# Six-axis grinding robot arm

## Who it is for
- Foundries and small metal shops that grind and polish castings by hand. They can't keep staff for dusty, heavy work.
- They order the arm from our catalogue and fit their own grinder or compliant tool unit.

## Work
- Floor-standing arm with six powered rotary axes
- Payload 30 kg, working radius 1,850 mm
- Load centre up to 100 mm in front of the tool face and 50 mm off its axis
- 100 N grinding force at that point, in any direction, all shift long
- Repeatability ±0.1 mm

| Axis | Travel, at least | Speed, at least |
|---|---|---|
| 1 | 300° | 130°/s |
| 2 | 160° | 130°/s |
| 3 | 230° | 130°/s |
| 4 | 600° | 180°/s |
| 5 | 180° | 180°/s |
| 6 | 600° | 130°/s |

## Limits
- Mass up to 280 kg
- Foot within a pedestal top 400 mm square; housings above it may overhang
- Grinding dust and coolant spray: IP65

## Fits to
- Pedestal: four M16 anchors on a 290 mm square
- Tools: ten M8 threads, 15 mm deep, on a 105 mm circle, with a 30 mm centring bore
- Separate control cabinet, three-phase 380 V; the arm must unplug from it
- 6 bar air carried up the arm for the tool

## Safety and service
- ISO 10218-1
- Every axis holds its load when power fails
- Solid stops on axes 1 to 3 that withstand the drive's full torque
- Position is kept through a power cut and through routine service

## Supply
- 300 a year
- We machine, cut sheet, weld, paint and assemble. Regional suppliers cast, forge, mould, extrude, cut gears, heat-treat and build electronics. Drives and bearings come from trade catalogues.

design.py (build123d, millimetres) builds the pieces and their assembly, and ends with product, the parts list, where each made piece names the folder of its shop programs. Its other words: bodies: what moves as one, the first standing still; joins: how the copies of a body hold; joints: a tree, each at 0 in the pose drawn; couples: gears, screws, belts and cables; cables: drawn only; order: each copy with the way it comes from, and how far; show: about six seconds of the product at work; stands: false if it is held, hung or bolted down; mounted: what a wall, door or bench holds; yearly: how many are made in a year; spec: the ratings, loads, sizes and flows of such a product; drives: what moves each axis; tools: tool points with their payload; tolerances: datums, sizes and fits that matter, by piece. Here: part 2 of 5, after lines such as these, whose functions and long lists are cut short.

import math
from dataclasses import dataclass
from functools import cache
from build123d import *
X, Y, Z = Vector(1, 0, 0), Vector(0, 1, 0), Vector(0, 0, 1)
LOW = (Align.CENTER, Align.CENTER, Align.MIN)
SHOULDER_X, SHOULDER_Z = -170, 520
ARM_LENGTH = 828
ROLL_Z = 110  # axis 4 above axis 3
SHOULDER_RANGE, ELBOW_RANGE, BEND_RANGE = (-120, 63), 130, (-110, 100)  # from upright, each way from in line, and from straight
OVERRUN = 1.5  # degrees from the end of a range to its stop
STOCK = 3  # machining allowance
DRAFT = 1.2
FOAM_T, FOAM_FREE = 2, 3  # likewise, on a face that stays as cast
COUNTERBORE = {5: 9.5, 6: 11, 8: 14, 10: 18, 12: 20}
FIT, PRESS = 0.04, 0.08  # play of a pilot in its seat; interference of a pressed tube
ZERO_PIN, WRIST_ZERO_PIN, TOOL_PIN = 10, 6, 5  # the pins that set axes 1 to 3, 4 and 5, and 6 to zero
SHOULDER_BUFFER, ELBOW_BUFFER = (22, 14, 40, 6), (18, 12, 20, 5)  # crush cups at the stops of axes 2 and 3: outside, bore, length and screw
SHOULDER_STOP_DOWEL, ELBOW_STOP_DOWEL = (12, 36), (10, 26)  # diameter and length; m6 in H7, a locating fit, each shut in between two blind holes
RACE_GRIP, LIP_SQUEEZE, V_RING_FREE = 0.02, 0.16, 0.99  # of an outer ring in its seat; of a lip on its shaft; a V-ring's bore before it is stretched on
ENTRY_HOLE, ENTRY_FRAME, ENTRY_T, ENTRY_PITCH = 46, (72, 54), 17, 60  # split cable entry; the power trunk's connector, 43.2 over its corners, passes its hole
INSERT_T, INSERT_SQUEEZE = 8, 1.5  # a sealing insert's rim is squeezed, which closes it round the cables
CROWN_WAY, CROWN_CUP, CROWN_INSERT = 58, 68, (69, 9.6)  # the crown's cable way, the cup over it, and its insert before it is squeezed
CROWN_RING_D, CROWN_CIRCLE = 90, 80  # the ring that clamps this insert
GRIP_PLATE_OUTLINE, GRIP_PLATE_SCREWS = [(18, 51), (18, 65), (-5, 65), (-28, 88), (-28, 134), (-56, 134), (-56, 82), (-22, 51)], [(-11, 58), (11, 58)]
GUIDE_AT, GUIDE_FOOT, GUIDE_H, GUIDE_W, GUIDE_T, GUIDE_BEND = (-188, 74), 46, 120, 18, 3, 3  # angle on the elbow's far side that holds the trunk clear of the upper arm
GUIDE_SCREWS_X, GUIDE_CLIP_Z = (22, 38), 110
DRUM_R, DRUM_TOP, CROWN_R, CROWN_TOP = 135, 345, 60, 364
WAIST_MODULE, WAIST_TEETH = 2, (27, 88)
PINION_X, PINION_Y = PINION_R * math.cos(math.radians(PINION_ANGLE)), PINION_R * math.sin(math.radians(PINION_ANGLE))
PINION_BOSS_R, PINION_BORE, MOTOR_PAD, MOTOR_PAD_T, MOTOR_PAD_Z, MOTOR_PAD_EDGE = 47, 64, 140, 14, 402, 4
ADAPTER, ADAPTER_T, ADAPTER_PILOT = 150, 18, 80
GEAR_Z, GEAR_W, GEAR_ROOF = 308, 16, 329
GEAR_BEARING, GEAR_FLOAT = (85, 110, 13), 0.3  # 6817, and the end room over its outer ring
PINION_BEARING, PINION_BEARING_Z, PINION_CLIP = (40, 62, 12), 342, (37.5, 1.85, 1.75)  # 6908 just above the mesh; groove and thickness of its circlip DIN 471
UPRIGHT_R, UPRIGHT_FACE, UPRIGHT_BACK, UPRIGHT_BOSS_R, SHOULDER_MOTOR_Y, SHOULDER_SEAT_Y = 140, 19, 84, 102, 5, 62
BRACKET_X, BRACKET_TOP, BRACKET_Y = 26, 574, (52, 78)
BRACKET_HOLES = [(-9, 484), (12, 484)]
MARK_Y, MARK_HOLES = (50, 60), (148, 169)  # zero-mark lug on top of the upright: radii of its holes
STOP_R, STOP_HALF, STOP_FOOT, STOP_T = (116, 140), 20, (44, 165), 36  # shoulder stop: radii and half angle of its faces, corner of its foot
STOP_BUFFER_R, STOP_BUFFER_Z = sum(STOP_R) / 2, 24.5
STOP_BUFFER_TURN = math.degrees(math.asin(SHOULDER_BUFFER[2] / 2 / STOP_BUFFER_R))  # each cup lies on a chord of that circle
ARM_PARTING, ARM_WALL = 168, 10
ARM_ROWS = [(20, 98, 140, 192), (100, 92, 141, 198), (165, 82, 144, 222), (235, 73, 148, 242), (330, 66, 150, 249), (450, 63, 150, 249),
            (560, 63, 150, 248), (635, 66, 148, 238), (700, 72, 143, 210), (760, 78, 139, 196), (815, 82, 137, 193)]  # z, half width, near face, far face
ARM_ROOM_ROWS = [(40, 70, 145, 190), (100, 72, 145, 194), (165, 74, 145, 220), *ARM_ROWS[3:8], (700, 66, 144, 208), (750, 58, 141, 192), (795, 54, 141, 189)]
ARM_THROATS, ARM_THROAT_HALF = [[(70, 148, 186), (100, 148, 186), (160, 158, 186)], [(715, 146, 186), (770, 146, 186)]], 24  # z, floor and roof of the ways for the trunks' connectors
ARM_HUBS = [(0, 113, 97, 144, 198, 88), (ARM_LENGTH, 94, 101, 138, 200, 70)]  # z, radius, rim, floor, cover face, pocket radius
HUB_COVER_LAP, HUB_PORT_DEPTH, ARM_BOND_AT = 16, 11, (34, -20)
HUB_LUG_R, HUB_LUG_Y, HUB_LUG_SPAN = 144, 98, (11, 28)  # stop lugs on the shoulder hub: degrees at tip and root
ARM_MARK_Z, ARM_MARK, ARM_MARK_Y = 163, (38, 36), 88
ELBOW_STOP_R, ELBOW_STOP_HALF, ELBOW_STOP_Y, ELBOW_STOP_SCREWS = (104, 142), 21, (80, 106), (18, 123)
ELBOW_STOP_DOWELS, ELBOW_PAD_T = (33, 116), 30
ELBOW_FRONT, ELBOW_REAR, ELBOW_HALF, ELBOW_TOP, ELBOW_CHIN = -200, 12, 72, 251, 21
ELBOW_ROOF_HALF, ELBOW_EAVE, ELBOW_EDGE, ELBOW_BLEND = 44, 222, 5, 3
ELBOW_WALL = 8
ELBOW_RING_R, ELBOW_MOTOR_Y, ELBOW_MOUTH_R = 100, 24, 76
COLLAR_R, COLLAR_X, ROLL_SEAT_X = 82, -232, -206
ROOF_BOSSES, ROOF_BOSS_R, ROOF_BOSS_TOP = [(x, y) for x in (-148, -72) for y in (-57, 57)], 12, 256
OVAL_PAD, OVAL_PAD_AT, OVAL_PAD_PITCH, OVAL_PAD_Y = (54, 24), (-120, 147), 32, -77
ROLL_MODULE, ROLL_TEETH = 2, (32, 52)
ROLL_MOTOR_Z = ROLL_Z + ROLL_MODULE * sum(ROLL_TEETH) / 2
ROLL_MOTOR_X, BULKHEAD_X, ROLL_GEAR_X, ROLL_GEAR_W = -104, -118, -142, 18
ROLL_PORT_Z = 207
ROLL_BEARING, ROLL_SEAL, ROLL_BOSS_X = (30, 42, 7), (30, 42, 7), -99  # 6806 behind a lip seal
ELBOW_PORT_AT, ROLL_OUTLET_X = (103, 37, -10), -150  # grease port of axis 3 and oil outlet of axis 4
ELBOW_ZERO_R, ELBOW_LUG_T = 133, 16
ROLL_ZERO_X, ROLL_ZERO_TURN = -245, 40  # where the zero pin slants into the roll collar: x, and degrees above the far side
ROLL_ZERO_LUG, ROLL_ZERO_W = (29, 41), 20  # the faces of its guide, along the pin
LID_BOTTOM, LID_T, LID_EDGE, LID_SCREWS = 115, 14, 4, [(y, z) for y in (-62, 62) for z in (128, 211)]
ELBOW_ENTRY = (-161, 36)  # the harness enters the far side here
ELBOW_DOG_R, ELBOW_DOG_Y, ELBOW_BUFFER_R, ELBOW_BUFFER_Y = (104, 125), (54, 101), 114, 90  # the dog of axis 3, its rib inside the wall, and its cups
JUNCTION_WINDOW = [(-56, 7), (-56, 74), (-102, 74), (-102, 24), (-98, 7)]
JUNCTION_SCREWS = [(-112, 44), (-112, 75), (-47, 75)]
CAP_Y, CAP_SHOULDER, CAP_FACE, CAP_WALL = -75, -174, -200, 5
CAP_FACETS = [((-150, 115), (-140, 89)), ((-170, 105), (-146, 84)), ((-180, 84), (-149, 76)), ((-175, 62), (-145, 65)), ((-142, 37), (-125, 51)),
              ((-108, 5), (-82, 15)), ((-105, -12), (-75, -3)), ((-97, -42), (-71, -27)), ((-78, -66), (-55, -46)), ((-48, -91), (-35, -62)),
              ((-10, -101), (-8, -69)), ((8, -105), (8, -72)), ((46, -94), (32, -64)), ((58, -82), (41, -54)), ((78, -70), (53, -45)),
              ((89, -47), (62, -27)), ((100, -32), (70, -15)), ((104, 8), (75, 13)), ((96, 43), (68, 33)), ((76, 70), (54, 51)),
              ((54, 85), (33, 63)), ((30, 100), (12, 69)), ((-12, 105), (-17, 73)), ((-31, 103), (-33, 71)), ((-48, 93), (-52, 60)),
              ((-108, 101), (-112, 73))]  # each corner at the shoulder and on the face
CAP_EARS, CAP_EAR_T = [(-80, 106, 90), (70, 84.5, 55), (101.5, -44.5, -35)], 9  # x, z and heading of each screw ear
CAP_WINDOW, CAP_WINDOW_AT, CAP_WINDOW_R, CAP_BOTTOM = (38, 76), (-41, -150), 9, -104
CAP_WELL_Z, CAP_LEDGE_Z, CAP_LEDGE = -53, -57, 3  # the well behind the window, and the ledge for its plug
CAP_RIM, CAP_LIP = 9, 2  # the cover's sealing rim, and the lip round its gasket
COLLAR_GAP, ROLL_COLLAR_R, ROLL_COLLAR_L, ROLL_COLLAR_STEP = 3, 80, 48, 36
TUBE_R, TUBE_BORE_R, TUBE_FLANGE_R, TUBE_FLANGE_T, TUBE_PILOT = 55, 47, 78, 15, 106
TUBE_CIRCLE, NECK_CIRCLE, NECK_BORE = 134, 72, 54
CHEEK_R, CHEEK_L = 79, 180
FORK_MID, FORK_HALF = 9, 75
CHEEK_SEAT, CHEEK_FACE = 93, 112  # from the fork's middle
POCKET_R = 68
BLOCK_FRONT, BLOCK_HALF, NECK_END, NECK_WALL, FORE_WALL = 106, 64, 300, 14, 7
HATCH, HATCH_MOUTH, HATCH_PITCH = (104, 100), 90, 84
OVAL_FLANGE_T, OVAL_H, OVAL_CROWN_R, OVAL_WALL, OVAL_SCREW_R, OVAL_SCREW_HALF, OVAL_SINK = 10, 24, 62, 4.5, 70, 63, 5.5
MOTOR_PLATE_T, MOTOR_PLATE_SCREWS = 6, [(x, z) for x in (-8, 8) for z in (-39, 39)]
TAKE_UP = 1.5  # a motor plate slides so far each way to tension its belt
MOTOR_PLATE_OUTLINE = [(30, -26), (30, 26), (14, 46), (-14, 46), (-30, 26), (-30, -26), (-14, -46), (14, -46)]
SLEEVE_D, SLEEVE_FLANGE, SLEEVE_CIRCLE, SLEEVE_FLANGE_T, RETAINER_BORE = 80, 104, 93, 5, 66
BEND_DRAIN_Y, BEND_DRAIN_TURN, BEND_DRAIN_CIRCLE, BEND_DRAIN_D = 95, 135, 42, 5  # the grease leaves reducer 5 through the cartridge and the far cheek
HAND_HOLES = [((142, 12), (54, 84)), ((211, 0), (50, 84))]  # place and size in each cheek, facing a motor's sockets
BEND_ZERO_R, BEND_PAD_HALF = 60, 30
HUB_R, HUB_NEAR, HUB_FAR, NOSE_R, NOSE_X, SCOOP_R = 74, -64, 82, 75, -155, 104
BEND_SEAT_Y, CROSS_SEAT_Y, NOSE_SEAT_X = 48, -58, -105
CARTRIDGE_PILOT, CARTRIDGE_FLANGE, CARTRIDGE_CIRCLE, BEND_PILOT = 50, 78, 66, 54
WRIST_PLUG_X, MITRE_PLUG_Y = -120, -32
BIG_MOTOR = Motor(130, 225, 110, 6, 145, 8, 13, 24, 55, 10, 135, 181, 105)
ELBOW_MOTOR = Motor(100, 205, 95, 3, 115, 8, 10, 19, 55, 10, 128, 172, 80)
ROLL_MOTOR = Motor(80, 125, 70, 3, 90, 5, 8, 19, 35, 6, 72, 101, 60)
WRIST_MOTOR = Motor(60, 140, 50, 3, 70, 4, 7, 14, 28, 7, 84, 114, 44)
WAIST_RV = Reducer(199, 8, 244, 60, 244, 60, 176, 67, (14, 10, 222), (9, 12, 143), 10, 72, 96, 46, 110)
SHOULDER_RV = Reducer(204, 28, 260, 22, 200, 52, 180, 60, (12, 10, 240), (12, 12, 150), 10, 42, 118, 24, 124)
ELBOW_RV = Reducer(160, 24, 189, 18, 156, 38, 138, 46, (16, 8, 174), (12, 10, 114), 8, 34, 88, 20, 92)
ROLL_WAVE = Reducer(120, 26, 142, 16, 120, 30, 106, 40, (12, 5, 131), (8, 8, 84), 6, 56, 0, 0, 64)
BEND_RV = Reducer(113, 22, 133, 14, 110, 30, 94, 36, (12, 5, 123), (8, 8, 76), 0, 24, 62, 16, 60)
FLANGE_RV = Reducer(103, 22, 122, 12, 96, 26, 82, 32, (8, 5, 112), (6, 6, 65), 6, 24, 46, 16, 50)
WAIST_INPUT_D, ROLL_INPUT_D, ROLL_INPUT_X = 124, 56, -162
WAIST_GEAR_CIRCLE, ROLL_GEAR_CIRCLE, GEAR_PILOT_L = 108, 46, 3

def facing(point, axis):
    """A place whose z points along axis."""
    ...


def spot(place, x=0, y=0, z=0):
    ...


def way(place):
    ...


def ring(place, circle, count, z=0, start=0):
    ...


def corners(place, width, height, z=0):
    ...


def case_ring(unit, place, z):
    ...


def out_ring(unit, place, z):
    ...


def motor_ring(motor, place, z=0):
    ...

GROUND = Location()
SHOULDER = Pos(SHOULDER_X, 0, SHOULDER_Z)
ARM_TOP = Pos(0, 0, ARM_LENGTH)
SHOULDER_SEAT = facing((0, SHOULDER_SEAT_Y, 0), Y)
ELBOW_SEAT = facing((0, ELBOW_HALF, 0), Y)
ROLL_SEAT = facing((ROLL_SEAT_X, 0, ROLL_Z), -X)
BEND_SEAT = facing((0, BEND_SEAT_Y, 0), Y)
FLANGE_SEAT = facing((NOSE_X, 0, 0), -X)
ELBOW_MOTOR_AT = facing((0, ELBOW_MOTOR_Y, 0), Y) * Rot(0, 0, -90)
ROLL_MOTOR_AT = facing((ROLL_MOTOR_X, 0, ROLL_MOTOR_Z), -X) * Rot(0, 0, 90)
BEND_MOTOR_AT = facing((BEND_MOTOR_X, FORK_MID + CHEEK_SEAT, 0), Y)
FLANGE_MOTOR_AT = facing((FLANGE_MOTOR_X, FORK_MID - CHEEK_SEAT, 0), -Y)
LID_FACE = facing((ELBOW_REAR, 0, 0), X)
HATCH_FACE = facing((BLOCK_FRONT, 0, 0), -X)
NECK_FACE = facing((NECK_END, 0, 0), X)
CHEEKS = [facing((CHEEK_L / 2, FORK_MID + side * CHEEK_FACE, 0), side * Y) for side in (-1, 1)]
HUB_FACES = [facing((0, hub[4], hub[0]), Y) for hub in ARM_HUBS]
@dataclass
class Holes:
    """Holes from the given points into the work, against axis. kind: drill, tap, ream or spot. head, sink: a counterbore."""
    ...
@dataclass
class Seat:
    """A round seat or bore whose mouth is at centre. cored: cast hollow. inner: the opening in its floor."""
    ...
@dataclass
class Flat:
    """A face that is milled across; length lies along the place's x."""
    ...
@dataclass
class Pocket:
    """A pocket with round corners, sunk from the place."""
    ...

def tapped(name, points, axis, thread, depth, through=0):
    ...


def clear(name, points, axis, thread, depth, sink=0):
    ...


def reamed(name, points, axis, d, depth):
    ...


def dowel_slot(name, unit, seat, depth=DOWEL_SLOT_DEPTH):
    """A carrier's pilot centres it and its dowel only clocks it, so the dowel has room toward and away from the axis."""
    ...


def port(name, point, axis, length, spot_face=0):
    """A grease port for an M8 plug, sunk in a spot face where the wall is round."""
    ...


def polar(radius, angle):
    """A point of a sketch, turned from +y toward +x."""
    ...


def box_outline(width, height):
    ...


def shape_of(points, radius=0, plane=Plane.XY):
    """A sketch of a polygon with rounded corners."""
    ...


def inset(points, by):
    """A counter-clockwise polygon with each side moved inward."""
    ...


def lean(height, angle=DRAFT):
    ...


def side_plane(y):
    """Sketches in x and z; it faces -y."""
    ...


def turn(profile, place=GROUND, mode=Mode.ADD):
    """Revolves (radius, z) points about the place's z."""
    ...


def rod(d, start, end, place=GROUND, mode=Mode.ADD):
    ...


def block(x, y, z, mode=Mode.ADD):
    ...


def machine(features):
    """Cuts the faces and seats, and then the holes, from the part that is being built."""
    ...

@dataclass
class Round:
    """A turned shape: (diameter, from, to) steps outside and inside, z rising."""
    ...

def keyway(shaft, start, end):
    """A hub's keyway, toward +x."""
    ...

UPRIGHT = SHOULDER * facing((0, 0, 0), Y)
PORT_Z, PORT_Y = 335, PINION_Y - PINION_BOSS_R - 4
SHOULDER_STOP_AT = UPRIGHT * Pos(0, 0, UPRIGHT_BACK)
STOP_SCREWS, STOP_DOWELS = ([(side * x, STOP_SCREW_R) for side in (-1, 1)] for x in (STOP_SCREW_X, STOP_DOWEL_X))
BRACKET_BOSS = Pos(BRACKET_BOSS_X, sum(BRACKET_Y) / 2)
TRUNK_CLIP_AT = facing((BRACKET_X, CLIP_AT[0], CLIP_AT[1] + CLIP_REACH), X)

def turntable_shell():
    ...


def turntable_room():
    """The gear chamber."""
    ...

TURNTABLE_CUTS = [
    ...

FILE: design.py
    *port("waist grease inlet", (PINION_X, PORT_Y, PORT_Z), -Y, 20),
    Flat("upright back", SHOULDER * facing((0, UPRIGHT_BACK, -14), Y), 2 * UPRIGHT_R + 6, 2 * UPRIGHT_R + 34),
    Seat("case flange recess", spot(UPRIGHT, z=UPRIGHT_BACK), Y, SHOULDER_RV.flange + 2, UPRIGHT_BACK - SHOULDER_SEAT_Y, SHOULDER_RV.spigot - 2 * STOCK, lead=1),
    Seat("shoulder reducer spigot", spot(SHOULDER * SHOULDER_SEAT), Y, SHOULDER_RV.spigot + FIT, SHOULDER_RV.spigot_l + 2, BIG_MOTOR.spigot - 2 * STOCK, lead=1),
    tapped("shoulder case screws", case_ring(SHOULDER_RV, SHOULDER * SHOULDER_SEAT, 0), Y, 10, 22, through=SHOULDER_SEAT_Y - UPRIGHT_FACE + 1),
    tapped("shoulder stop screws", [spot(SHOULDER_STOP_AT, *p) for p in STOP_SCREWS], Y, 12, 22),
    reamed("shoulder stop dowels", [spot(SHOULDER_STOP_AT, *p) for p in STOP_DOWELS], Y, SHOULDER_STOP_DOWEL[0], SHOULDER_STOP_DOWEL[1] / 2),
    reamed("shoulder zero holes", [Vector(SHOULDER_X, MARK_Y[1], SHOULDER_Z + r) for r in MARK_HOLES], Y, ZERO_PIN, MARK_Y[1] - MARK_Y[0] + 1),
    Holes("bracket holes", [Vector(x, BRACKET_Y[1], z) for x, z in BRACKET_HOLES], Y, 6.6, BRACKET_Y[1] - BRACKET_Y[0], through=BRACKET_Y[1] - BRACKET_Y[0]),
]
CROWN_BACK_CUTS = [  # cut from below, through the cable way
    Seat("insert cup", Vector(0, 0, CROWN_TOP), Z, CROWN_CUP, INSERT_T, CROWN_WAY, cored=False),
    Seat("crown face", Vector(0, 0, CROWN_TOP), Z, CROWN_RING_D + 1, 0, CROWN_CUP, cored=False, above=STOCK + 1),
]
CROWN_SCREWS = ring(GROUND, CROWN_CIRCLE, 3, 0, 90)
TURNTABLE_TAPS = [tapped("trunk clip screw", [spot(TRUNK_CLIP_AT)], X, 6, 12), tapped("bracket boss hole", [spot(BRACKET_BOSS, z=BRACKET_TOP)], Z, 8, 16),
                  tapped("crown screws", [p + CROWN_TOP * Z for p in CROWN_SCREWS], Z, 4, 7)]


@cache
def make_turntable():
    with BuildPart() as turntable:
        add(turntable_shell())
        add(turntable_room(), mode=Mode.SUBTRACT)
        machine(TURNTABLE_CUTS + CROWN_BACK_CUTS + TURNTABLE_TAPS)
    return turntable.part


# ---- Upper arm ----
def arm_section(z, half, near, far, wall=0):
    """A box section, widest at the parting, with small corners on the near side and large ones on the far side."""
    w, near, far = half - wall, near + wall, far - wall
    with BuildSketch(Plane.XY.offset(z)) as section:
        a, b = w - lean(ARM_PARTING - near, 3), w - lean(far - ARM_PARTING, 4)
        Polygon((-a, near), (a, near), (w, ARM_PARTING), (b, far), (-b, far), (-w, ARM_PARTING), align=None)
        fillet(section.vertices().group_by(Axis.Y)[0], 12 - wall)
        fillet(section.vertices().group_by(Axis.Y)[-1], 20 - wall)
    return section.sketch


def stop_outline(grow=0):
    """The curved outline of the elbow stop and its pad, about axis 3."""
    inner, outer = ELBOW_STOP_R
    with BuildSketch() as outline:
        Circle(outer + grow)
        Circle(inner - 3 * grow, mode=Mode.SUBTRACT)
        reach = 2 * outer * math.tan(math.radians(ELBOW_STOP_HALF))
        Polygon((0, 0), (-reach, -2 * outer), (reach, -2 * outer), align=None, mode=Mode.INTERSECT)
        fillet(outline.vertices(), max(grow, 2))
    return outline.sketch


def hub_lug(side, limit):
    """The outline of the lug that lands flat on the shoulder stop's cup just beyond one end of the range."""
    draft = math.degrees(lean(ARM_PARTING - UPRIGHT_BACK - STOP_T) / STOP_BUFFER_R)
    face, root = side * (180 - STOP_HALF - 2 * STOP_BUFFER_TURN - OVERRUN + draft) - limit, ARM_HUBS[0][1] - 6
    ends = [Vector(polar(STOP_BUFFER_R, face)) + Vector(polar(r - STOP_BUFFER_R, face + side * STOP_BUFFER_TURN)) for r in (root, HUB_LUG_R)]
    return [*[(p.X, p.Y) for p in ends], polar(HUB_LUG_R - 2, face - side * HUB_LUG_SPAN[0]), polar(root, face - side * HUB_LUG_SPAN[1])]


@cache
def upper_arm_shell():
    with BuildPart() as shell:
        loft([arm_section(*row) for row in ARM_ROWS])
        for z, r, rim, _, face, _ in ARM_HUBS:
            with BuildPart() as hub:
                turn([(0, rim - STOCK), (r - 1.5, rim - STOCK), (r, ARM_PARTING), (r - 5, face + STOCK), (0, face + STOCK)], facing((0, 0, z), Y))
        for side, limit in zip((-1, 1), SHOULDER_RANGE):
            for height in (ARM_PARTING - HUB_LUG_Y, -4):
                extrude(shape_of(hub_lug(side, limit), 2.5, side_plane(ARM_PARTING)), height, taper=DRAFT)
        with BuildSketch(side_plane(ARM_PARTING - 16)):  # zero-mark boss
            with Locations((0, ARM_MARK_Z)):
                RectangleRounded(ARM_MARK[0] + 4, ARM_MARK[1] + 4, 7)
        extrude(amount=ARM_PARTING - 16 - ARM_MARK_Y, taper=2)
        extrude(side_plane(ARM_PARTING - 16) * Pos(0, ARM_LENGTH) * stop_outline(6), ARM_PARTING - 16 - ELBOW_STOP_Y[1] + STOCK, taper=2)  # pad of the elbow stop
    return shell.part


@cache
def upper_arm_room():
    """The hollow of the shank and the screw pockets of both hubs."""
    with BuildPart() as room:
        loft([arm_section(*row, ARM_WALL) for row in ARM_ROOM_ROWS])
        for z, _, _, floor, face, pocket in ARM_HUBS:
            turn([(0, floor + STOCK), (pocket - 1, floor + STOCK), (pocket + 1, floor + STOCK + 2), (pocket + 1, face + STOCK + 1), (0, face + STOCK + 1)], facing((0, 0, z), Y))
        for rows in ARM_THROATS:
            loft([shape_of(box_outline(2 * ARM_THROAT_HALF, roof - floor), 4, Plane(Pos(0, (floor + roof) / 2, z))) for z, floor, roof in rows], ruled=True)
        with BuildSketch(side_plane(ARM_PARTING)):  # under the stop's pad
            with Locations((0, ARM_LENGTH - sum(ELBOW_STOP_R) / 2)):
                RectangleRounded(68, 40, 10)
        extrude(amount=ARM_PARTING - ELBOW_STOP_Y[1] - ELBOW_PAD_T, taper=3)
    return room.part


def hub_cover_screws(k, place, z=0):
    return ring(place, 2 * ARM_HUBS[k][5] + HUB_COVER_LAP + 2, 6, z)


def hub_cuts(k, unit, seat):
    z, r, rim, floor, face, pocket = ARM_HUBS[k]
    out, name = spot(seat, z=unit.face), ("shoulder", "elbow")[k]
    thread, end, way_r = unit.out_screws[1], (-Z, Z)[k], unit.recess / 2 - 6
    return [
        Seat(f"{name} rim", Vector(0, rim, z), -Y, 2 * r + 1, 0, unit.nose, cored=False, above=STOCK + 1),
        Seat(f"{name} skirt", Vector(0, rim, z), -Y, unit.nose + 4, out.Y - 6 - rim, unit.carrier - 2 * STOCK, lead=1),
        Seat(f"{name} carrier seat", out - 6 * Y, -Y, unit.carrier + FIT, 6, lead=1),
        dowel_slot(f"{name} dowel slot", unit, seat),
        Seat(f"{name} cover face", Vector(0, face, z), Y, 2 * r, 0, 2 * pocket, cored=False, above=2 * STOCK + 1),
        tapped(f"{name} cover screws", hub_cover_screws(k, HUB_FACES[k]), Y, 5, 11),
        Seat(f"{name} pocket floor", Vector(0, floor, z), Y, 2 * pocket - 2, 0, cored=False, above=STOCK + 1),
        clear(f"{name} carrier screws", [p + (floor - out.Y) * Y for p in out_ring(unit, seat, unit.face)], Y, thread, floor - out.Y),
        Holes(f"{name} grease way", [out + end * way_r], -Y, 9, HUB_PORT_DEPTH + 4),
        *port(f"{name} grease outlet", out + HUB_PORT_DEPTH * Y + end * (r - 0.5), end, r - way_r),
    ]


ELBOW_STOP_AT = ARM_TOP * facing((0, ELBOW_STOP_Y[1], 0), -Y)
ELBOW_STOP_HOLES, ELBOW_STOP_PINS = ([(side * x, -y) for side in (-1, 1)] for x, y in (ELBOW_STOP_SCREWS, ELBOW_STOP_DOWELS))
UPPER_ARM_CUTS = [
    *hub_cuts(0, SHOULDER_RV, SHOULDER_SEAT),
    *hub_cuts(1, ELBOW_RV, ARM_TOP * ELBOW_SEAT),
    Pocket("elbow stop face", ELBOW_STOP_AT * Pos(0, 0, STOCK + 1), [(66, -152), (66, -84), (44, -84), (0, -96), (-44, -84), (-66, -84), (-66, -152)], 6, STOCK + 1),
    tapped("elbow stop screws", [spot(ELBOW_STOP_AT, *p) for p in ELBOW_STOP_HOLES], -Y, 10, 23.5),
    reamed("elbow stop dowels", [spot(ELBOW_STOP_AT, *p) for p in ELBOW_STOP_PINS], -Y, ELBOW_STOP_DOWEL[0], ELBOW_STOP_DOWEL[1] / 2 + 3),
    reamed("shoulder zero hole", [Vector(0, ARM_MARK_Y, MARK_HOLES[1])], -Y, ZERO_PIN, 20),
    reamed("elbow zero hole", [spot(ELBOW_STOP_AT, 0, -ELBOW_ZERO_R)], -Y, ZERO_PIN, 16),
    tapped("bonding screw", [Vector(ARM_BOND_AT[0], ARM_HUBS[0][3], ARM_BOND_AT[1])], Y, 6, 11),
]


@cache
def make_upper_arm():
    with BuildPart() as arm:
        add(upper_arm_shell())
        add(upper_arm_room(), mode=Mode.SUBTRACT)
        machine(UPPER_ARM_CUTS)
    return arm.part


# ---- Elbow ----
CAP_OUTER, CAP_INNER = ([facet[k] for facet in CAP_FACETS] for k in (0, 1))
CAP_FOOT = inset(CAP_OUTER, -lean(CAP_SHOULDER - CAP_Y))
ELBOW_OUTLINE = [(ELBOW_FRONT - 1, ELBOW_TOP + 10), (ELBOW_FRONT - 1, ELBOW_CHIN), *inset(CAP_FOOT, -2)[8:22], (ELBOW_REAR + STOCK + 2, 104), (ELBOW_REAR + STOCK + 2, ELBOW_TOP + 10)]
ELBOW_AXIS = facing((0, 0, 0), Y)
ROLL_AXIS = facing((0, 0, ROLL_Z), -X)
ROLL_PINION_AXIS = facing((0, 0, ROLL_MOTOR_Z), -X)
ROLL_ZERO_AT = Pos(ROLL_ZERO_X, 0, ROLL_Z) * Rot(ROLL_ZERO_TURN, 0, 0) * Pos(0, ROLL_COLLAR_R) * Rot(0, 0, 45)  # its x points out along the pin
ROLL_ZERO_PIN = ROLL_ZERO_AT * Rot(0, 90, 0)
ELBOW_DOG_HALF = 180 - ELBOW_RANGE - ELBOW_STOP_HALF - OVERRUN  # degrees from the dog's middle to the end of a cup
ELBOW_BUFFERS = [Rot(0, side * ELBOW_DOG_HALF, 0) * facing((-ELBOW_BUFFER_R, ELBOW_BUFFER_Y, -side * ELBOW_BUFFER[2]), side * Z) for side in (-1, 1)]
GUIDE_SEAT = facing((GUIDE_AT[0], ELBOW_HALF, GUIDE_AT[1]), Y)
GRIP_SEAT = facing((0, ELBOW_MOTOR_Y, 0), -Y)


def cap_screws(y):
    return [Vector(x, y, z) for x, z, _ in CAP_EARS]


def cap_ears(y, height, grow=0):
    """The three ears for the motor cover's screws, drawn toward the near side."""
    outline = inset([(-14, -8), (8, -8), (8, 8), (-14, 8)], -grow)
    for x, z, heading in CAP_EARS:
        extrude(shape_of(outline, 7 + grow, Plane(Location(side_plane(y)) * Pos(x, z) * Rot(0, 0, heading))), height, taper=DRAFT)


def gable(half, roof, eave, top, bottom):
    """The elbow box seen from behind: y and z."""
    return [(half, bottom), (half, eave), (roof, top), (-roof, top), (-half, eave), (-half, bottom)]


def dog_outline(inner, y):
    """The sector that carries the two cups of axis 3; its ends are square to them."""
    with BuildSketch(side_plane(y)) as outline:
        Circle(ELBOW_DOG_R[1])
        Circle(inner, mode=Mode.SUBTRACT)
        apex = ELBOW_BUFFER[2] / math.sin(math.radians(ELBOW_DOG_HALF))
        Polygon((-apex, 0), *[Vector(-apex, 0) + Vector(polar(ELBOW_DOG_R[1], -90 + side * ELBOW_DOG_HALF)) for side in (1, -1)], align=None, mode=Mode.INTERSECT)
    return outline.sketch


def front_boss(r, z, height):
    """A round boss on the elbow's front."""
    with BuildPart(mode=Mode.PRIVATE) as boss:
        turn([(0, -4), (r + 1, -4), (r, height), (0, height)], facing((ELBOW_FRONT, 0, z), -X))
        fillet(boss.edges().group_by(Axis.X)[0], ELBOW_BLEND)
    add(boss.part)


@cache
def elbow_shell():
    with BuildPart() as shell:
        loft([shape_of(inset(ELBOW_OUTLINE, lean(y)), plane=side_plane(y)) for y in (-ELBOW_HALF, 0, ELBOW_HALF)], ruled=True)
        for side in (-1, 1):  # the roof falls to each side
            roof = [(0, ELBOW_TOP), (ELBOW_ROOF_HALF, ELBOW_TOP - 1), (ELBOW_HALF, ELBOW_EAVE), (ELBOW_HALF + 5, ELBOW_EAVE), (ELBOW_HALF + 5, ELBOW_TOP + 20), (0, ELBOW_TOP + 20)]
            extrude(shape_of([(side * y, z) for y, z in roof], plane=Plane.YZ), 250, both=True, mode=Mode.SUBTRACT)
        upper = shell.edges().filter_by(lambda e: abs(e.center().Y) > 10 and e.center().X < 0 and (e.center().Z > ELBOW_EAVE - 1 or e.center().X < ELBOW_FRONT + 2 and e.center().Z > 100))
        chin = shell.edges().filter_by(lambda e: abs(e.center().Y) > 10 and e.center().Y < ELBOW_HALF - 1 and e.center().X < -100 and e.center().Z < ELBOW_CHIN + 5)
        fillet(upper + chin, ELBOW_EDGE)
        with BuildPart() as collar:
            turn([(0, 176), (ELBOW_HALF - 4, 176), (COLLAR_R, 197), (COLLAR_R, STOCK - COLLAR_X), (0, STOCK - COLLAR_X)], ROLL_AXIS)
            fillet(collar.edges().filter_by(GeomType.CIRCLE).sort_by(Axis.X)[1], 30)
        fillet(shell.edges(Select.NEW), ELBOW_EDGE)
        front_boss(25, ROLL_PORT_Z - 7, 11)  # over the pinion
        fillet(shell.edges(Select.NEW), ELBOW_BLEND)
        front_boss(13, ROLL_PORT_Z, 18)  # oil port
        with Locations(*[(x, y, ELBOW_EAVE - 2) for x, y in ROOF_BOSSES]):
            Cylinder(ROOF_BOSS_R, ROOF_BOSS_TOP + STOCK - ELBOW_EAVE + 2, align=LOW)
        fillet(shell.edges(Select.NEW), ELBOW_BLEND)
        with BuildPart() as pad:
            with BuildSketch(side_plane(1 - ELBOW_HALF)):
                with Locations(OVAL_PAD_AT):
                    SlotOverall(*OVAL_PAD)
            extrude(amount=1 - ELBOW_HALF - OVAL_PAD_Y, taper=10)
            fillet(pad.edges().group_by(Axis.Y)[0], 2)
        fillet(shell.edges(Select.NEW), 2)
        extrude(shape_of(CAP_FOOT, plane=side_plane(2 - ELBOW_HALF)), 2 - ELBOW_HALF - CAP_Y + STOCK)  # plinth of the motor cover
        cap_ears(0, STOCK - CAP_Y, lean(CAP_Y))
        rod(2 * ELBOW_RING_R - 2, ELBOW_HALF - 1, ELBOW_HALF + STOCK, ELBOW_AXIS)
        extrude(shape_of([(-50, -80), (-44, -126), (-17, -126), (-17, -144), (11, -144), (11, -92)], 4, side_plane(ELBOW_HALF - 2)), ELBOW_LUG_T)  # zero lug of axis 3
        near, far = ROLL_ZERO_LUG
        lug = [(near, 8), (far, 8), (far, -44), (near, -36)]
        extrude(shape_of(lug, 3, Plane(ROLL_ZERO_AT)), ROLL_ZERO_W / 2, both=True)  # zero lug of axis 4
        extrude(dog_outline(ELBOW_DOG_R[0], ELBOW_DOG_Y[1]), ELBOW_DOG_Y[1] - ELBOW_HALF + 1, dir=-Y)
    return shell.part

@cache
def elbow_room():
    """The motor room and the gear chamber of axis 4."""
    with BuildPart() as room:
        half = ELBOW_HALF - ELBOW_WALL
        outline = [(ELBOW_FRONT + 16, ELBOW_TOP), (ELBOW_FRONT + 16, ELBOW_CHIN + 1), *inset(CAP_FOOT, ELBOW_WALL - 1)[8:21], (ELBOW_REAR - 14, 100), (ELBOW_REAR - 14, ELBOW_TOP)]
        extrude(shape_of(outline, plane=side_plane(half)), 2 * half)
        extrude(shape_of(gable(half + 1, ELBOW_ROOF_HALF - 3, ELBOW_EAVE - 5, ELBOW_TOP - ELBOW_WALL, -120), plane=Plane.YZ), 250, both=True, mode=Mode.INTERSECT)
        rod(2 * ELBOW_RING_R + 1, ELBOW_MOTOR_Y + 2, ELBOW_HALF, ELBOW_AXIS, Mode.SUBTRACT)
        extrude(dog_outline(ELBOW_RING_R - 4, ELBOW_HALF), ELBOW_HALF - ELBOW_DOG_Y[0], dir=-Y, mode=Mode.SUBTRACT)
        rod(2 * ELBOW_MOUTH_R - 12, ELBOW_MOTOR_Y - STOCK, ELBOW_HALF, ELBOW_AXIS, Mode.SUBTRACT)
        rod(2 * half + 4, -ROLL_MOTOR_X, -ELBOW_FRONT, ROLL_AXIS, Mode.SUBTRACT)
        rod(ROLL_BEARING[1] + 18, -ROLL_BOSS_X, -BULKHEAD_X, ROLL_AXIS, Mode.SUBTRACT)
        block((ELBOW_FRONT, ROLL_MOTOR_X + STOCK), (-47, 47), (ROLL_MOTOR_Z - 45, ELBOW_TOP), Mode.SUBTRACT)
        with Locations(*[(x, y, ELBOW_EAVE + 6) for x, y in ROOF_BOSSES]):
            Cylinder(ROOF_BOSS_R, 30, align=LOW, mode=Mode.SUBTRACT)
        rod(2 * ELBOW_MOUTH_R, CAP_Y - STOCK - 1, -half + 1, ELBOW_AXIS)
        extrude(shape_of(gable(52, 42, 231, ELBOW_TOP - ELBOW_WALL - 1, LID_BOTTOM + 14), 6, Plane.YZ.offset(ELBOW_REAR - 16)), 24)
        rod(ROLL_WAVE.spigot - 2 * STOCK, -BULKHEAD_X, STOCK + 1 - ROLL_SEAT_X, ROLL_AXIS)
        rod(76, -BULKHEAD_X, -ELBOW_FRONT - 12, ROLL_PINION_AXIS)
    return room.part


def entry_screws(place, z=0):
    return ring(place, ENTRY_PITCH, 2, z)


ELBOW_ENTRY_AT = facing((ELBOW_ENTRY[0], ELBOW_HALF, ELBOW_ENTRY[1]), Y) * Rot(0, 0, 180)
CAP_SEAT, JUNCTION_SEAT = facing((0, CAP_Y, 0), -Y), facing((0, CAP_Y + FOAM_T, 0), -Y)
ELBOW_CUTS = [
    Seat("reducer face", spot(ELBOW_SEAT), Y, 2 * ELBOW_RING_R, 0, ELBOW_RV.spigot - 2 * STOCK, cored=False, above=STOCK + 1),
    Seat("elbow reducer spigot", spot(ELBOW_SEAT), Y, ELBOW_RV.spigot + FIT, ELBOW_RV.spigot_l + 2, ELBOW_MOTOR.spigot - 2 * STOCK, lead=1),
    tapped("elbow case screws", case_ring(ELBOW_RV, ELBOW_SEAT, 0), Y, 8, 19),
    Seat("harness entry", spot(ELBOW_ENTRY_AT), Y, ENTRY_HOLE, ELBOW_WALL + 1, ENTRY_HOLE, cored=False),
    tapped("cable entry screws", entry_screws(ELBOW_ENTRY_AT), Y, 4, ELBOW_WALL + 2),
    reamed("elbow zero hole", [Vector(0, ELBOW_HALF - 2, -ELBOW_ZERO_R)], Y, ZERO_PIN, ELBOW_LUG_T + 1),
    tapped("guide screws", [spot(GUIDE_SEAT, x) for x in GUIDE_SCREWS_X], Y, 5, ELBOW_WALL + 2),
    *port("roll oil outlet", (ROLL_OUTLET_X, ELBOW_HALF, ROLL_Z), Y, 17),
    Flat("motor cover face", facing((-36, CAP_Y, 6), -Y), 298, 232),
    Pocket("gasket recess", CAP_SEAT, inset(CAP_FOOT, CAP_LIP), 11, FOAM_T),
    Pocket("junction window", JUNCTION_SEAT, JUNCTION_WINDOW, 4.5, ELBOW_WALL + 2),
    tapped("junction screws", [spot(JUNCTION_SEAT, *p) for p in JUNCTION_SCREWS], -Y, 4, ELBOW_WALL + 1, through=ELBOW_WALL + 1),
    Seat("elbow motor face", spot(ELBOW_MOTOR_AT), -Y, 2 * ELBOW_MOUTH_R - 8, 0, ELBOW_MOTOR.spigot - 2 * STOCK, cored=False, above=STOCK + 1),
    Seat("elbow motor spigot", spot(ELBOW_MOTOR_AT), -Y, ELBOW_MOTOR.spigot + FIT, 23, ELBOW_MOTOR.spigot, lead=0.5),
    tapped("elbow motor screws", motor_ring(ELBOW_MOTOR, ELBOW_MOTOR_AT), -Y, 8, 17),
    tapped("grip plate screws", [spot(GRIP_SEAT, *p) for p in GRIP_PLATE_SCREWS], -Y, 5, 12),
    tapped("motor cover screws", cap_screws(CAP_Y), -Y, 5, 13),
    tapped("oval pad holes", [Vector(OVAL_PAD_AT[0] + s * OVAL_PAD_PITCH / 2, OVAL_PAD_Y, OVAL_PAD_AT[1]) for s in (-1, 1)], -Y, 6, 7),
    Seat("collar face", Vector(COLLAR_X, 0, ROLL_Z), -X, 2 * COLLAR_R + 2, 0, ROLL_WAVE.flange - 4, cored=False, above=STOCK + 1),
    Seat("roll flange recess", Vector(COLLAR_X, 0, ROLL_Z), -X, ROLL_WAVE.flange + 2, ROLL_SEAT_X - COLLAR_X, ROLL_WAVE.spigot - 2 * STOCK, lead=0.5),
    Seat("roll reducer spigot", spot(ROLL_SEAT), -X, ROLL_WAVE.spigot + FIT, ROLL_WAVE.spigot_l + 2, ROLL_WAVE.spigot - 2 * STOCK, lead=1, cored=False),
    Seat("roll tube bearing", Vector(BULKHEAD_X, 0, ROLL_Z), -X, ROLL_BEARING[1] - RACE_GRIP, ROLL_SEAL[2] + ROLL_BEARING[2], ROLL_BEARING[1] - 10, lead=0.5, cored=False),
    Seat("roll tube passage", Vector(BULKHEAD_X, 0, ROLL_Z), -X, ROLL_BEARING[1] - 4, ROLL_BOSS_X - BULKHEAD_X, ROLL_BEARING[1] - 4),
    tapped("roll case screws", case_ring(ROLL_WAVE, ROLL_SEAT, 0), -X, 5, 11),
    *port("roll oil inlet", (ELBOW_FRONT - 18, 0, ROLL_PORT_Z), -X, 30),
    *port("elbow grease inlet", ELBOW_PORT_AT, X, 59, 5),
    Flat("lid face", LID_FACE * Pos(0, (ELBOW_TOP + 4 + LID_BOTTOM - 4) / 2, 0), 2 * ELBOW_HALF + 6, ELBOW_TOP + 8 - LID_BOTTOM, STOCK + 3),
    tapped("lid screws", [spot(LID_FACE, *p) for p in LID_SCREWS], X, 5, 10.5),
    Pocket("roll motor face", facing((ROLL_MOTOR_X + STOCK, 0, ROLL_MOTOR_Z), X), box_outline(ROLL_MOTOR.side + 3, ROLL_MOTOR.side + 3), 11, STOCK),
    Seat("roll motor spigot", spot(ROLL_MOTOR_AT), X, ROLL_MOTOR.spigot + FIT, ROLL_MOTOR_X - BULKHEAD_X, ROLL_MOTOR.spigot),
    tapped("roll motor screws", motor_ring(ROLL_MOTOR, ROLL_MOTOR_AT), X, 5, 10),
    Flat("roof bosses", Pos(sum(x for x, _ in ROOF_BOSSES) / 4, 0, ROOF_BOSS_TOP), 110, 2 * ELBOW_HALF),
    tapped("roof boss holes", [Vector(x, y, ROOF_BOSS_TOP) for x, y in ROOF_BOSSES], Z, 8, 14),
]
ROLL_ZERO_GUIDE = reamed("roll zero hole", [spot(ROLL_ZERO_PIN, z=ROLL_ZERO_LUG[1])], way(ROLL_ZERO_PIN), WRIST_ZERO_PIN, ROLL_ZERO_LUG[1] - ROLL_ZERO_LUG[0] + 1)
ELBOW_JIG_HOLES = [ROLL_ZERO_GUIDE, *[tapped("cup screw", [spot(at)], way(at), ELBOW_BUFFER[3], 11) for at in ELBOW_BUFFERS]]


@cache
def make_elbow_housing():
    with BuildPart() as housing:
        add(elbow_shell())
        add(elbow_room(), mode=Mode.SUBTRACT)
        machine(ELBOW_CUTS + ELBOW_JIG_HOLES)
    return housing.part


@cache
def motor_cover_shell():
    with BuildPart() as cover:
        loft([shape_of(p, plane=side_plane(y)) for p, y in ((CAP_FOOT, CAP_Y + STOCK), (CAP_OUTER, CAP_SHOULDER), (CAP_INNER, CAP_FACE))], ruled=True)
        cap_ears(CAP_Y + STOCK, CAP_EAR_T + 2 + STOCK)
    return cover.part


@cache
def motor_cover_room():
    with BuildPart() as room:
        rows = ((inset(CAP_FOOT, CAP_RIM), CAP_Y + STOCK + 1), (inset(CAP_FOOT, CAP_RIM), CAP_Y - 3), (inset(CAP_FOOT, CAP_WALL), CAP_Y - 10),
                (inset(CAP_OUTER, CAP_WALL), CAP_SHOULDER + 2), (inset(CAP_INNER, 2), CAP_FACE + CAP_WALL))
        loft([shape_of(p, plane=side_plane(y)) for p, y in rows], ruled=True)
        with BuildSketch(Plane(Pos(*CAP_WINDOW_AT, CAP_WELL_Z))):  # the window's well
            RectangleRounded(CAP_WINDOW[0] + 2 * CAP_WALL, CAP_WINDOW[1] + 4 * CAP_WALL, CAP_WALL)
            RectangleRounded(*(size - 2 * CAP_LEDGE for size in CAP_WINDOW), CAP_WINDOW_R - CAP_LEDGE, mode=Mode.SUBTRACT)
        extrude(amount=CAP_BOTTOM - CAP_WELL_Z, mode=Mode.SUBTRACT)
    return room.part


MOTOR_COVER_CUTS = [
    Flat("joint face", facing((-36, CAP_Y, 6), Y), 304, 232),
    clear("cover screws", cap_screws(CAP_Y), Y, 5, CAP_EAR_T + 2),
    Holes("screw heads", cap_screws(CAP_Y - CAP_EAR_T - 2), -Y, 10, 2, "spot"),
    Pocket("window", facing((*CAP_WINDOW_AT, CAP_BOTTOM), -Z), box_outline(*CAP_WINDOW), CAP_WINDOW_R, CAP_LEDGE_Z - CAP_BOTTOM),
]


@cache
def make_motor_cover():
    with BuildPart() as cover:
        add(motor_cover_shell())
        add(motor_cover_room(), mode=Mode.SUBTRACT)
        machine(MOTOR_COVER_CUTS)
    return cover.part


# ---- Forearm ----
def oval_screws(place, z=0):
    return corners(place, 2 * OVAL_SCREW_HALF, 2 * OVAL_SCREW_R, z) + [spot(place, s * (CHEEK_L / 2 + OVAL_SCREW_R), 0, z) for s in (-1, 1)]


def oval(radius, plane):
    with BuildSketch(plane) as outline:
        SlotCenterToCenter(CHEEK_L, 2 * radius)
    return outline.sketch


def belt_room(plane):
    """The opening in a cheek, with a boss at each cover screw."""
    with BuildSketch(plane) as outline:
        SlotCenterToCenter(CHEEK_L, 2 * POCKET_R)
        with Locations(*oval_screws(GROUND)):
            Circle(7, mode=Mode.SUBTRACT)
    return outline.sketch


def waist_outline(radius, half, front, edge):
    """The block between the cheeks, seen from the side."""
    with BuildSketch() as outline:
        with Locations((CHEEK_L, 0)):
            Circle(radius)
        with Locations((front, 0)):
            Rectangle(CHEEK_L - front, 2 * radius, align=(Align.MIN, Align.CENTER))
            Rectangle(NECK_END, 2 * half, align=(Align.MIN, Align.CENTER), mode=Mode.INTERSECT)
        fillet(outline.vertices().group_by(Axis.X)[0], edge)
    return outline.sketch


def bend_pad(limit):
    """The outline of the pad that the wrist's nose meets beyond one end of its range, before it can reach the hatch."""
    slant, low = math.radians(abs(limit) + OVERRUN - 90), HATCH[1] / 2 + 3
    face = [((NOSE_R - 1.5 + z * math.sin(slant)) / math.cos(slant), z) for z in (low, BLOCK_HALF - 0.5)]
    return [*face, (BLOCK_FRONT + 12, BLOCK_HALF - 0.5), (BLOCK_FRONT + 4, low)]


@cache
def forearm_shell():
    with BuildPart() as shell:
        for side, cheek in zip((-1, 1), CHEEKS):
            with BuildPart() as plate:
                extrude(oval(CHEEK_R, Plane(cheek).offset(STOCK)), FORK_HALF + 1 + side - CHEEK_FACE - STOCK)
                fillet(plate.faces().sort_by(Axis((0, 0, 0), side * Y))[0].edges(), 5)
        extrude(side_plane(FORK_MID) * waist_outline(CHEEK_R - 6, BLOCK_HALF, BLOCK_FRONT, 12), FORK_HALF + 4, both=True)
        with BuildPart() as neck:
            with BuildSketch(Plane.YZ.offset(CHEEK_L)) as section:
                y, z = BLOCK_HALF - lean(BLOCK_HALF), BLOCK_HALF - 0.5
                Polygon((BLOCK_HALF, 0), (y, z), (-y, z), (-BLOCK_HALF, 0), (-y, -z), (y, -z), align=None)
                fillet(section.vertices().filter_by(lambda v: abs(v.Y) > 1), 18)
            extrude(amount=NECK_END + 2 * STOCK - CHEEK_L)
        fillet(shell.edges(Select.NEW), 5)
        rod(BEND_RV.carrier - 2, FORK_HALF - 2.5, FORK_HALF + 4, facing((0, FORK_MID, 0), Y))  # seat of the axis 5 carrier
        for side, limit in zip((-1, 1), BEND_RANGE):
            extrude(shape_of([(x, side * z) for x, z in bend_pad(limit)], plane=Plane.XZ), BEND_PAD_HALF, both=True)
    return shell.part


@cache
def forearm_room():
    """The belt rooms and the motor room."""
    with BuildPart() as room:
        extrude(side_plane(FORK_MID) * waist_outline(CHEEK_R - 6 - FORE_WALL, BLOCK_HALF - FORE_WALL, BLOCK_FRONT + FORE_WALL, 6), FORK_HALF + 1, both=True)
        inside = 2 * (BLOCK_HALF - FORE_WALL) - 2
        extrude(shape_of(box_outline(inside, inside), 12, Plane.YZ.offset(CHEEK_L)), NECK_END - NECK_WALL - 2 - CHEEK_L)
        rod(HATCH_MOUTH, -FORE_WALL - 8, 1, HATCH_FACE)
        for cheek, motor, ((x, z), size) in zip(CHEEKS, (FLANGE_MOTOR_AT, BEND_MOTOR_AT), HAND_HOLES):
            extrude(belt_room(Plane(cheek).offset(STOCK + 1)), CHEEK_SEAT + 2 - CHEEK_FACE - STOCK - 1)
            extrude(shape_of(box_outline(WRIST_MOTOR.side + 2 + 2 * TAKE_UP, WRIST_MOTOR.side + 4), 4, Plane(motor).offset(3)), -24)
            extrude(shape_of(box_outline(*size), 12, Plane(facing((x, spot(motor, z=3).Y, z), way(motor)))), -24)
    return room.part


def cheek_cuts(k, motor):
    name, out = ("near", "far")[k], way(motor)
    recess = [(x + math.copysign(TAKE_UP, x), y) for x, y in inset(MOTOR_PLATE_OUTLINE, -0.8)]
    return [
        Flat(f"{name} cover face", CHEEKS[k], CHEEK_L + 2 * CHEEK_R + 6, 2 * CHEEK_R + 6),
        tapped(f"{name} cover screws", oval_screws(CHEEKS[k]), out, 5, 12),
        Pocket(f"{name} motor plate seat", motor * Pos(0, 0, 2), recess, 4.5, 2),
        tapped(f"{name} motor plate screws", [spot(motor, *p) for p in MOTOR_PLATE_SCREWS], out, 5, 12),
    ]


BEND_FLOOR, SLEEVE_FLOOR = facing((0, FORK_MID + CHEEK_SEAT, 0), Y), facing((0, FORK_MID - CHEEK_SEAT, 0), -Y)
FOREARM_CUTS = [
    *cheek_cuts(0, FLANGE_MOTOR_AT),
    Seat("sleeve face", spot(SLEEVE_FLOOR), -Y, SLEEVE_FLANGE + 2, 0, SLEEVE_D - 2 * STOCK, cored=False, above=STOCK),
    Seat("sleeve pilot", spot(SLEEVE_FLOOR), -Y, SLEEVE_D + FIT, CHEEK_SEAT - FORK_HALF, SLEEVE_D, lead=1),
    tapped("sleeve screws", ring(SLEEVE_FLOOR, SLEEVE_CIRCLE, 4, 0, 45), -Y, 4, 10),
    tapped("zero plug", [spot(SLEEVE_FLOOR, 0, BEND_ZERO_R, 2)], -Y, 8, 10),
    reamed("bend zero hole", [spot(SLEEVE_FLOOR, 0, BEND_ZERO_R, 2)], -Y, WRIST_ZERO_PIN, CHEEK_SEAT - FORK_HALF + 3),
    *cheek_cuts(1, BEND_MOTOR_AT),
    Seat("cartridge face", spot(BEND_FLOOR), Y, 96, 0, BEND_PILOT - 2 * STOCK, cored=False, above=STOCK),
    Seat("cartridge pilot", spot(BEND_FLOOR), Y, BEND_PILOT + FIT, CHEEK_SEAT - FORK_HALF + STOCK, BEND_PILOT, lead=0.5),
    clear("carrier screws", out_ring(BEND_RV, BEND_FLOOR, 0), Y, BEND_RV.out_screws[1], CHEEK_SEAT - FORK_HALF + STOCK),
    Flat("neck face", NECK_FACE * Pos(0, 0, STOCK), 2 * BLOCK_HALF + 6, 2 * BLOCK_HALF + 6),
    Seat("tube recess", spot(NECK_FACE, z=STOCK), X, 2 * TUBE_R + 4 * FIT, STOCK, NECK_BORE - 2 * STOCK, lead=0.5, cored=False),
    Seat("cable way", spot(NECK_FACE), X, NECK_BORE, NECK_WALL + STOCK, NECK_BORE, lead=1),
    clear("neck screws", ring(NECK_FACE, NECK_CIRCLE, 8, 0, 22.5), X, 8, NECK_WALL + STOCK),
    reamed("neck dowel", ring(NECK_FACE, NECK_CIRCLE + 12, 1), X, 6, 8),
]
FOREARM_BACK_FACES = [  # cut from behind, through the bore
    Seat("carrier face", Vector(0, FORK_MID + FORK_HALF, 0), -Y, BEND_RV.carrier, 0, BEND_PILOT, cored=False, above=STOCK + 1),
    Seat("neck screw face", spot(NECK_FACE, z=-NECK_WALL), -X, 90, 0, NECK_BORE, cored=False, above=STOCK + 1),
]
HATCH_HOLES = tapped("hatch screws", corners(HATCH_FACE, HATCH_PITCH, HATCH_PITCH), -X, 4, FORE_WALL, through=FORE_WALL)
BEND_DRAIN = facing((0, BEND_DRAIN_Y, 0), Y) * Rot(0, 0, BEND_DRAIN_TURN) * Rot(0, 90, 0)
FOREARM_PORTS = port("bend grease outlet", spot(BEND_DRAIN, z=CHEEK_R), way(BEND_DRAIN), CHEEK_R - BEND_PILOT / 2 + 1)


@cache
def make_forearm():
    with BuildPart() as forearm:
        add(forearm_shell())
        add(forearm_room(), mode=Mode.SUBTRACT)
        machine([*FOREARM_CUTS, *FOREARM_BACK_FACES, HATCH_HOLES, *FOREARM_PORTS])
    return forearm.part


@cache
def oval_cover_shell():
    with BuildPart() as cover:
        extrude(oval(CHEEK_R + 0.3, Plane.XY.offset(-STOCK)), OVAL_FLANGE_T + STOCK, taper=2)
        extrude(oval(OVAL_CROWN_R + 1, Plane.XY.offset(OVAL_FLANGE_T)), OVAL_H - OVAL_FLANGE_T, taper=8)
        fillet(cover.faces().sort_by(Axis.Z)[-1].edges(), 8)
        fillet(cover.faces().filter_by(Plane.XY).sort_by(Axis.Z)[1].edges(), 2.5)
    return cover.part


@cache
def oval_cover_room():
    with BuildPart() as room:
        extrude(oval(OVAL_CROWN_R - OVAL_WALL + 2, Plane.XY.offset(-STOCK - 1)), OVAL_H - OVAL_WALL + STOCK + 1, taper=8)
        fillet(room.faces().sort_by(Axis.Z)[-1].edges(), 4)
    return room.part


OVAL_COVER_CUTS = [
    Flat("joint face", facing((0, 0, 0), -Z), CHEEK_L + 2 * CHEEK_R + 6, 2 * CHEEK_R + 6),
    clear("cover screws", oval_screws(GROUND), -Z, 5, OVAL_FLANGE_T),
    Holes("screw heads", oval_screws(GROUND, OVAL_FLANGE_T), Z, COUNTERBORE[5], OVAL_SINK, "spot"),
]


@cache
def make_oval_cover():
    with BuildPart() as cover:
        add(oval_cover_shell())
        add(oval_cover_room(), mode=Mode.SUBTRACT)
        machine(OVAL_COVER_CUTS)
    return cover.part


# ---- Wrist body ----
BEND_AXIS, NOSE_AXIS = facing((0, 0, 0), Y), facing((0, 0, 0), -X)
CROSS_SEAT, NOSE_SEAT = facing((0, CROSS_SEAT_Y, 0), -Y), facing((NOSE_SEAT_X, 0, 0), -X)


@cache
def wrist_shell():
    with BuildPart() as shell:
        turn([(0, HUB_NEAR - 2), (HUB_R - 1.5, HUB_NEAR - 2), (HUB_R + 0.5, 0), (HUB_R - 1.5, HUB_FAR + STOCK), (0, HUB_FAR + STOCK)], BEND_AXIS)
        with BuildSketch(Plane.XY):
            with BuildLine():
                flank = Spline((0, NOSE_R - 7), (-60, NOSE_R - 4), (-115, NOSE_R), tangents=((-1, 0.03), (-1, 0)))
                Polyline(flank @ 1, (NOSE_X - STOCK, NOSE_R), (NOSE_X - STOCK, 0), (0, 0), flank @ 0)
            make_face()
        revolve(axis=Axis.X)
        with BuildSketch(Plane.XY):  # the scoop that lets the near cheek pass
            with BuildLine():
                scoop = RadiusArc((SCOOP_R, HUB_NEAR), (SCOOP_R + 24, HUB_NEAR - 14), 30)
                Polyline(scoop @ 1, (0, HUB_NEAR - 14), (0, HUB_NEAR), scoop @ 0)
            make_face()
        revolve(axis=Axis.Y, mode=Mode.SUBTRACT)
        turn([(0, -8), (11, -8), (9, 3), (0, 3)], facing((WRIST_PLUG_X, 0, -NOSE_R), -Z))  # grease port
    return shell.part


@cache
def wrist_room():
    """The mitre gears' chamber and the room behind reducer 6."""
    with BuildPart() as room:
        rod(2 * HUB_R - 26, -60, 60, BEND_AXIS)
        rod(2 * HUB_R - 30, 10, -NOSE_SEAT_X - 12, NOSE_AXIS)
        block((-100, 100), (CROSS_SEAT_Y + 12, 22), (-100, 100), Mode.INTERSECT)
        rod(60, 0, -NOSE_SEAT_X - 12, NOSE_AXIS)
        rod(104, HUB_R + 2, -NOSE_SEAT_X - 12, NOSE_AXIS)
        rod(BEND_RV.spigot - 2 * STOCK, 0, BEND_SEAT_Y + STOCK + 1, BEND_AXIS)
        turn([(0, STOCK - NOSE_SEAT_X), (52, STOCK - NOSE_SEAT_X), (60, 116), (60, 127), (FLANGE_RV.spigot / 2 - STOCK, 135), (0, 135)], NOSE_AXIS)
    return room.part


WRIST_CUTS = [
    Seat("hub face", Vector(0, HUB_FAR, 0), Y, 2 * HUB_R + 2, 0, BEND_RV.flange - 4, cored=False, above=STOCK + 1),
    Seat("case flange recess", Vector(0, HUB_FAR, 0), Y, BEND_RV.flange + 1, HUB_FAR - BEND_SEAT_Y, BEND_RV.spigot - 2 * STOCK, lead=0.5),
    Seat("bend reducer spigot", spot(BEND_SEAT), Y, BEND_RV.spigot + FIT, BEND_RV.spigot_l + 1, BEND_RV.spigot - 2 * STOCK, lead=0.5, cored=False),
    tapped("bend case screws", case_ring(BEND_RV, BEND_SEAT, 0), Y, 5, 13),
    Seat("cross cartridge face", Vector(0, HUB_NEAR, 0), -Y, CARTRIDGE_FLANGE + 1, CROSS_SEAT_Y - HUB_NEAR, CARTRIDGE_PILOT - 2 * STOCK, cored=False),
    Seat("cross cartridge pilot", spot(CROSS_SEAT), -Y, CARTRIDGE_PILOT + FIT, 13, CARTRIDGE_PILOT, lead=0.5),
    tapped("cross cartridge screws", ring(CROSS_SEAT, CARTRIDGE_CIRCLE, 4, 0, 45), -Y, 5, 12, through=12),
    reamed("bend zero hole", [Vector(0, HUB_NEAR, BEND_ZERO_R)], -Y, WRIST_ZERO_PIN, 10),
    Seat("nose face", spot(FLANGE_SEAT), -X, 2 * NOSE_R + 2, 0, FLANGE_RV.spigot - 2 * STOCK, cored=False, above=STOCK + 1),
    Seat("flange reducer spigot", spot(FLANGE_SEAT), -X, FLANGE_RV.spigot + FIT, FLANGE_RV.spigot_l + 2, FLANGE_RV.spigot, lead=0.5),
    Seat("nose cartridge face", spot(NOSE_SEAT), -X, CARTRIDGE_FLANGE + 2, 0, CARTRIDGE_PILOT - 2 * STOCK, cored=False, above=STOCK + 1),
    Seat("nose cartridge pilot", spot(NOSE_SEAT), -X, CARTRIDGE_PILOT + FIT, 13, CARTRIDGE_PILOT, lead=0.5),
    tapped("nose cartridge screws", ring(NOSE_SEAT, CARTRIDGE_CIRCLE, 4, 0, 45), -X, 5, 12, through=12),
    tapped("flange case screws", case_ring(FLANGE_RV, FLANGE_SEAT, 0), -X, 5, 12),
]
# Each inlet lies behind its reducer and each outlet beyond it, so that fresh grease passes through: past the mitre gears to the far cheek, and from the nose to the flange.
WRIST_PORTS = [*port("flange grease inlet", (WRIST_PLUG_X, 0, -NOSE_R - 3), -Z, 26), *port("bend grease inlet", (0, MITRE_PLUG_Y, -HUB_R), -Z, 15)]


@cache
def make_wrist_body():
    with BuildPart() as wrist:
        add(wrist_shell())
        add(wrist_room(), mode=Mode.SUBTRACT)
        machine(WRIST_CUTS + WRIST_PORTS)
    return wrist.part


# ---- Gears ----
# The four spur gears are finish-hobbed last, to grade 7, from bar that is quenched and tempered to 300 HB; no heat distorts their flanks afterwards.
# At the drives' peak these bear 630 MPa (axis 1) and 380 (axis 4), against 750 that they endure. The waist pair (8.4 m/s at most) runs in fluid grease, the roll pair (16 m/s) in an oil bath.
BACKLASH = 0.12


def involute(module, teeth, radius):
    """Half the angle that a 20 degree tooth fills at a radius."""
    pitch, pressure = module * teeth / 2, math.radians(20)
    local = math.acos(min(pitch * math.cos(pressure) / radius, 1))
    return (math.pi * module / 2 - BACKLASH) / (2 * pitch) + math.tan(pressure) - pressure - math.tan(local) + local


def tooth_gap(module, teeth):
    """The gap that follows the tooth on +x."""
    pitch = module * teeth / 2
    root, tip = pitch - 1.25 * module, pitch + module
    foot = max(pitch * math.cos(math.radians(20)), root + 0.3 * module)

    def at(k, radius, more=0):
        angle = 2 * math.pi * k / teeth + (1 - 2 * k) * (involute(module, teeth, min(radius, tip)) + more / radius)
        return radius * math.cos(angle), radius * math.sin(angle)

    with BuildSketch() as gap:
        with BuildLine():
            for k in (0, 1):
                ThreePointArc(at(k, foot), at(k, pitch), at(k, tip))
            Polyline(at(0, foot), at(0, root, 0.17 * module), at(1, root, 0.17 * module), at(1, foot))
            Polyline(at(0, tip), at(0, tip + 1), at(1, tip + 1), at(1, tip))
        make_face()
    return gap.sketch


def gear(blank, module, teeth, start, end):
    """Turns a blank and cuts its teeth between two heights."""
    turn(blank.profile())
    with BuildPart() as gap:
        extrude(Pos(0, 0, start) * tooth_gap(module, teeth), end - start, dir=Z)
    with PolarLocations(0, teeth):
        add(gap.part, mode=Mode.SUBTRACT)


def tip_d(module, teeth):
    return module * (teeth + 2) - 0.05


PINION_FOOT = MOTOR_PAD_Z + ADAPTER_T - BIG_MOTOR.shoulder - GEAR_Z + 2
WAIST_PINION_TEETH, PINION_WASHER_Z = (PINION_FOOT - GEAR_W - 4, PINION_FOOT), PINION_FOOT - 14
PINION_SHOULDER = MOTOR_PAD_Z + ADAPTER_T - BIG_MOTOR.shoulder - PINION_BEARING_Z
PINION_GROOVE = PINION_SHOULDER - PINION_BEARING[2] - PINION_CLIP[1]
WAIST_PINION = Round([(PINION_BEARING[0] - 2, 0, PINION_GROOVE - 5), (PINION_BEARING[0] + 0.01, PINION_GROOVE - 5, PINION_SHOULDER), (46, PINION_SHOULDER, WAIST_PINION_TEETH[0]),
                      (tip_d(WAIST_MODULE, WAIST_TEETH[0]), *WAIST_PINION_TEETH)], [(BIG_MOTOR.shaft + 0.02, 0, PINION_WASHER_Z), (32, PINION_WASHER_Z, PINION_FOOT)], 0.2)
GEAR_SHOULDER = GEAR_ROOF - GEAR_Z
CENTRE_GEAR = Round([(tip_d(WAIST_MODULE, WAIST_TEETH[1]), 0, GEAR_W), (92, GEAR_W, GEAR_SHOULDER), (GEAR_BEARING[0] + 0.02, GEAR_SHOULDER, GEAR_SHOULDER + GEAR_BEARING[2])],
                    [(WAIST_INPUT_D + FIT, 0, GEAR_PILOT_L), (WAIST_RV.bore, GEAR_PILOT_L, GEAR_SHOULDER + GEAR_BEARING[2])])
CENTRE_GEAR_CUTS = [clear("input screws", ring(GROUND, WAIST_GEAR_CIRCLE, 6, GEAR_W), Z, 6, GEAR_W - GEAR_PILOT_L)]
ROLL_PINION_L = ROLL_MOTOR_X - ROLL_MOTOR.shoulder - ROLL_GEAR_X + 1
ROLL_PINION_TEETH = (ROLL_PINION_L - ROLL_GEAR_W - 2, ROLL_PINION_L)
ROLL_PINION = Round([(34, 0, ROLL_PINION_TEETH[0]), (tip_d(ROLL_MODULE, ROLL_TEETH[0]), *ROLL_PINION_TEETH)], [(ROLL_MOTOR.shaft + 0.02, 0, ROLL_PINION_L)])
ROLL_GEAR_HUB = ROLL_GEAR_X - ROLL_INPUT_X + GEAR_PILOT_L
ROLL_GEAR_L, ROLL_HOLLOW = ROLL_GEAR_HUB + ROLL_GEAR_W, 36
ROLL_GEAR = Round([(66, 0, ROLL_GEAR_HUB), (tip_d(ROLL_MODULE, ROLL_TEETH[1]), ROLL_GEAR_HUB, ROLL_GEAR_L)], [(ROLL_INPUT_D + FIT, 0, GEAR_PILOT_L), (ROLL_HOLLOW, GEAR_PILOT_L, ROLL_GEAR_L)])
ROLL_GEAR_CUTS = [clear("input screws", ring(GROUND, ROLL_GEAR_CIRCLE, 6, ROLL_GEAR_L), Z, 4, ROLL_GEAR_L - GEAR_PILOT_L)]


def make_waist_pinion():
    with BuildPart() as pinion:
        gear(WAIST_PINION, WAIST_MODULE, WAIST_TEETH[0], *WAIST_PINION_TEETH)
        turn(sleeve(PINION_BEARING[0] + 1, PINION_CLIP[0], PINION_GROOVE, PINION_GROOVE + PINION_CLIP[1]).profile(), mode=Mode.SUBTRACT)
        keyway(BIG_MOTOR.shaft, 0, PINION_FOOT)
    return pinion.part


def make_centre_gear():
    with BuildPart() as wheel:
        gear(CENTRE_GEAR, WAIST_MODULE, WAIST_TEETH[1], 0, GEAR_W)
        machine(CENTRE_GEAR_CUTS)
    return wheel.part


def make_roll_pinion():
    with BuildPart() as pinion:
        gear(ROLL_PINION, ROLL_MODULE, ROLL_TEETH[0], *ROLL_PINION_TEETH)
        keyway(ROLL_MOTOR.shaft, 0, ROLL_PINION_L)
    return pinion.part
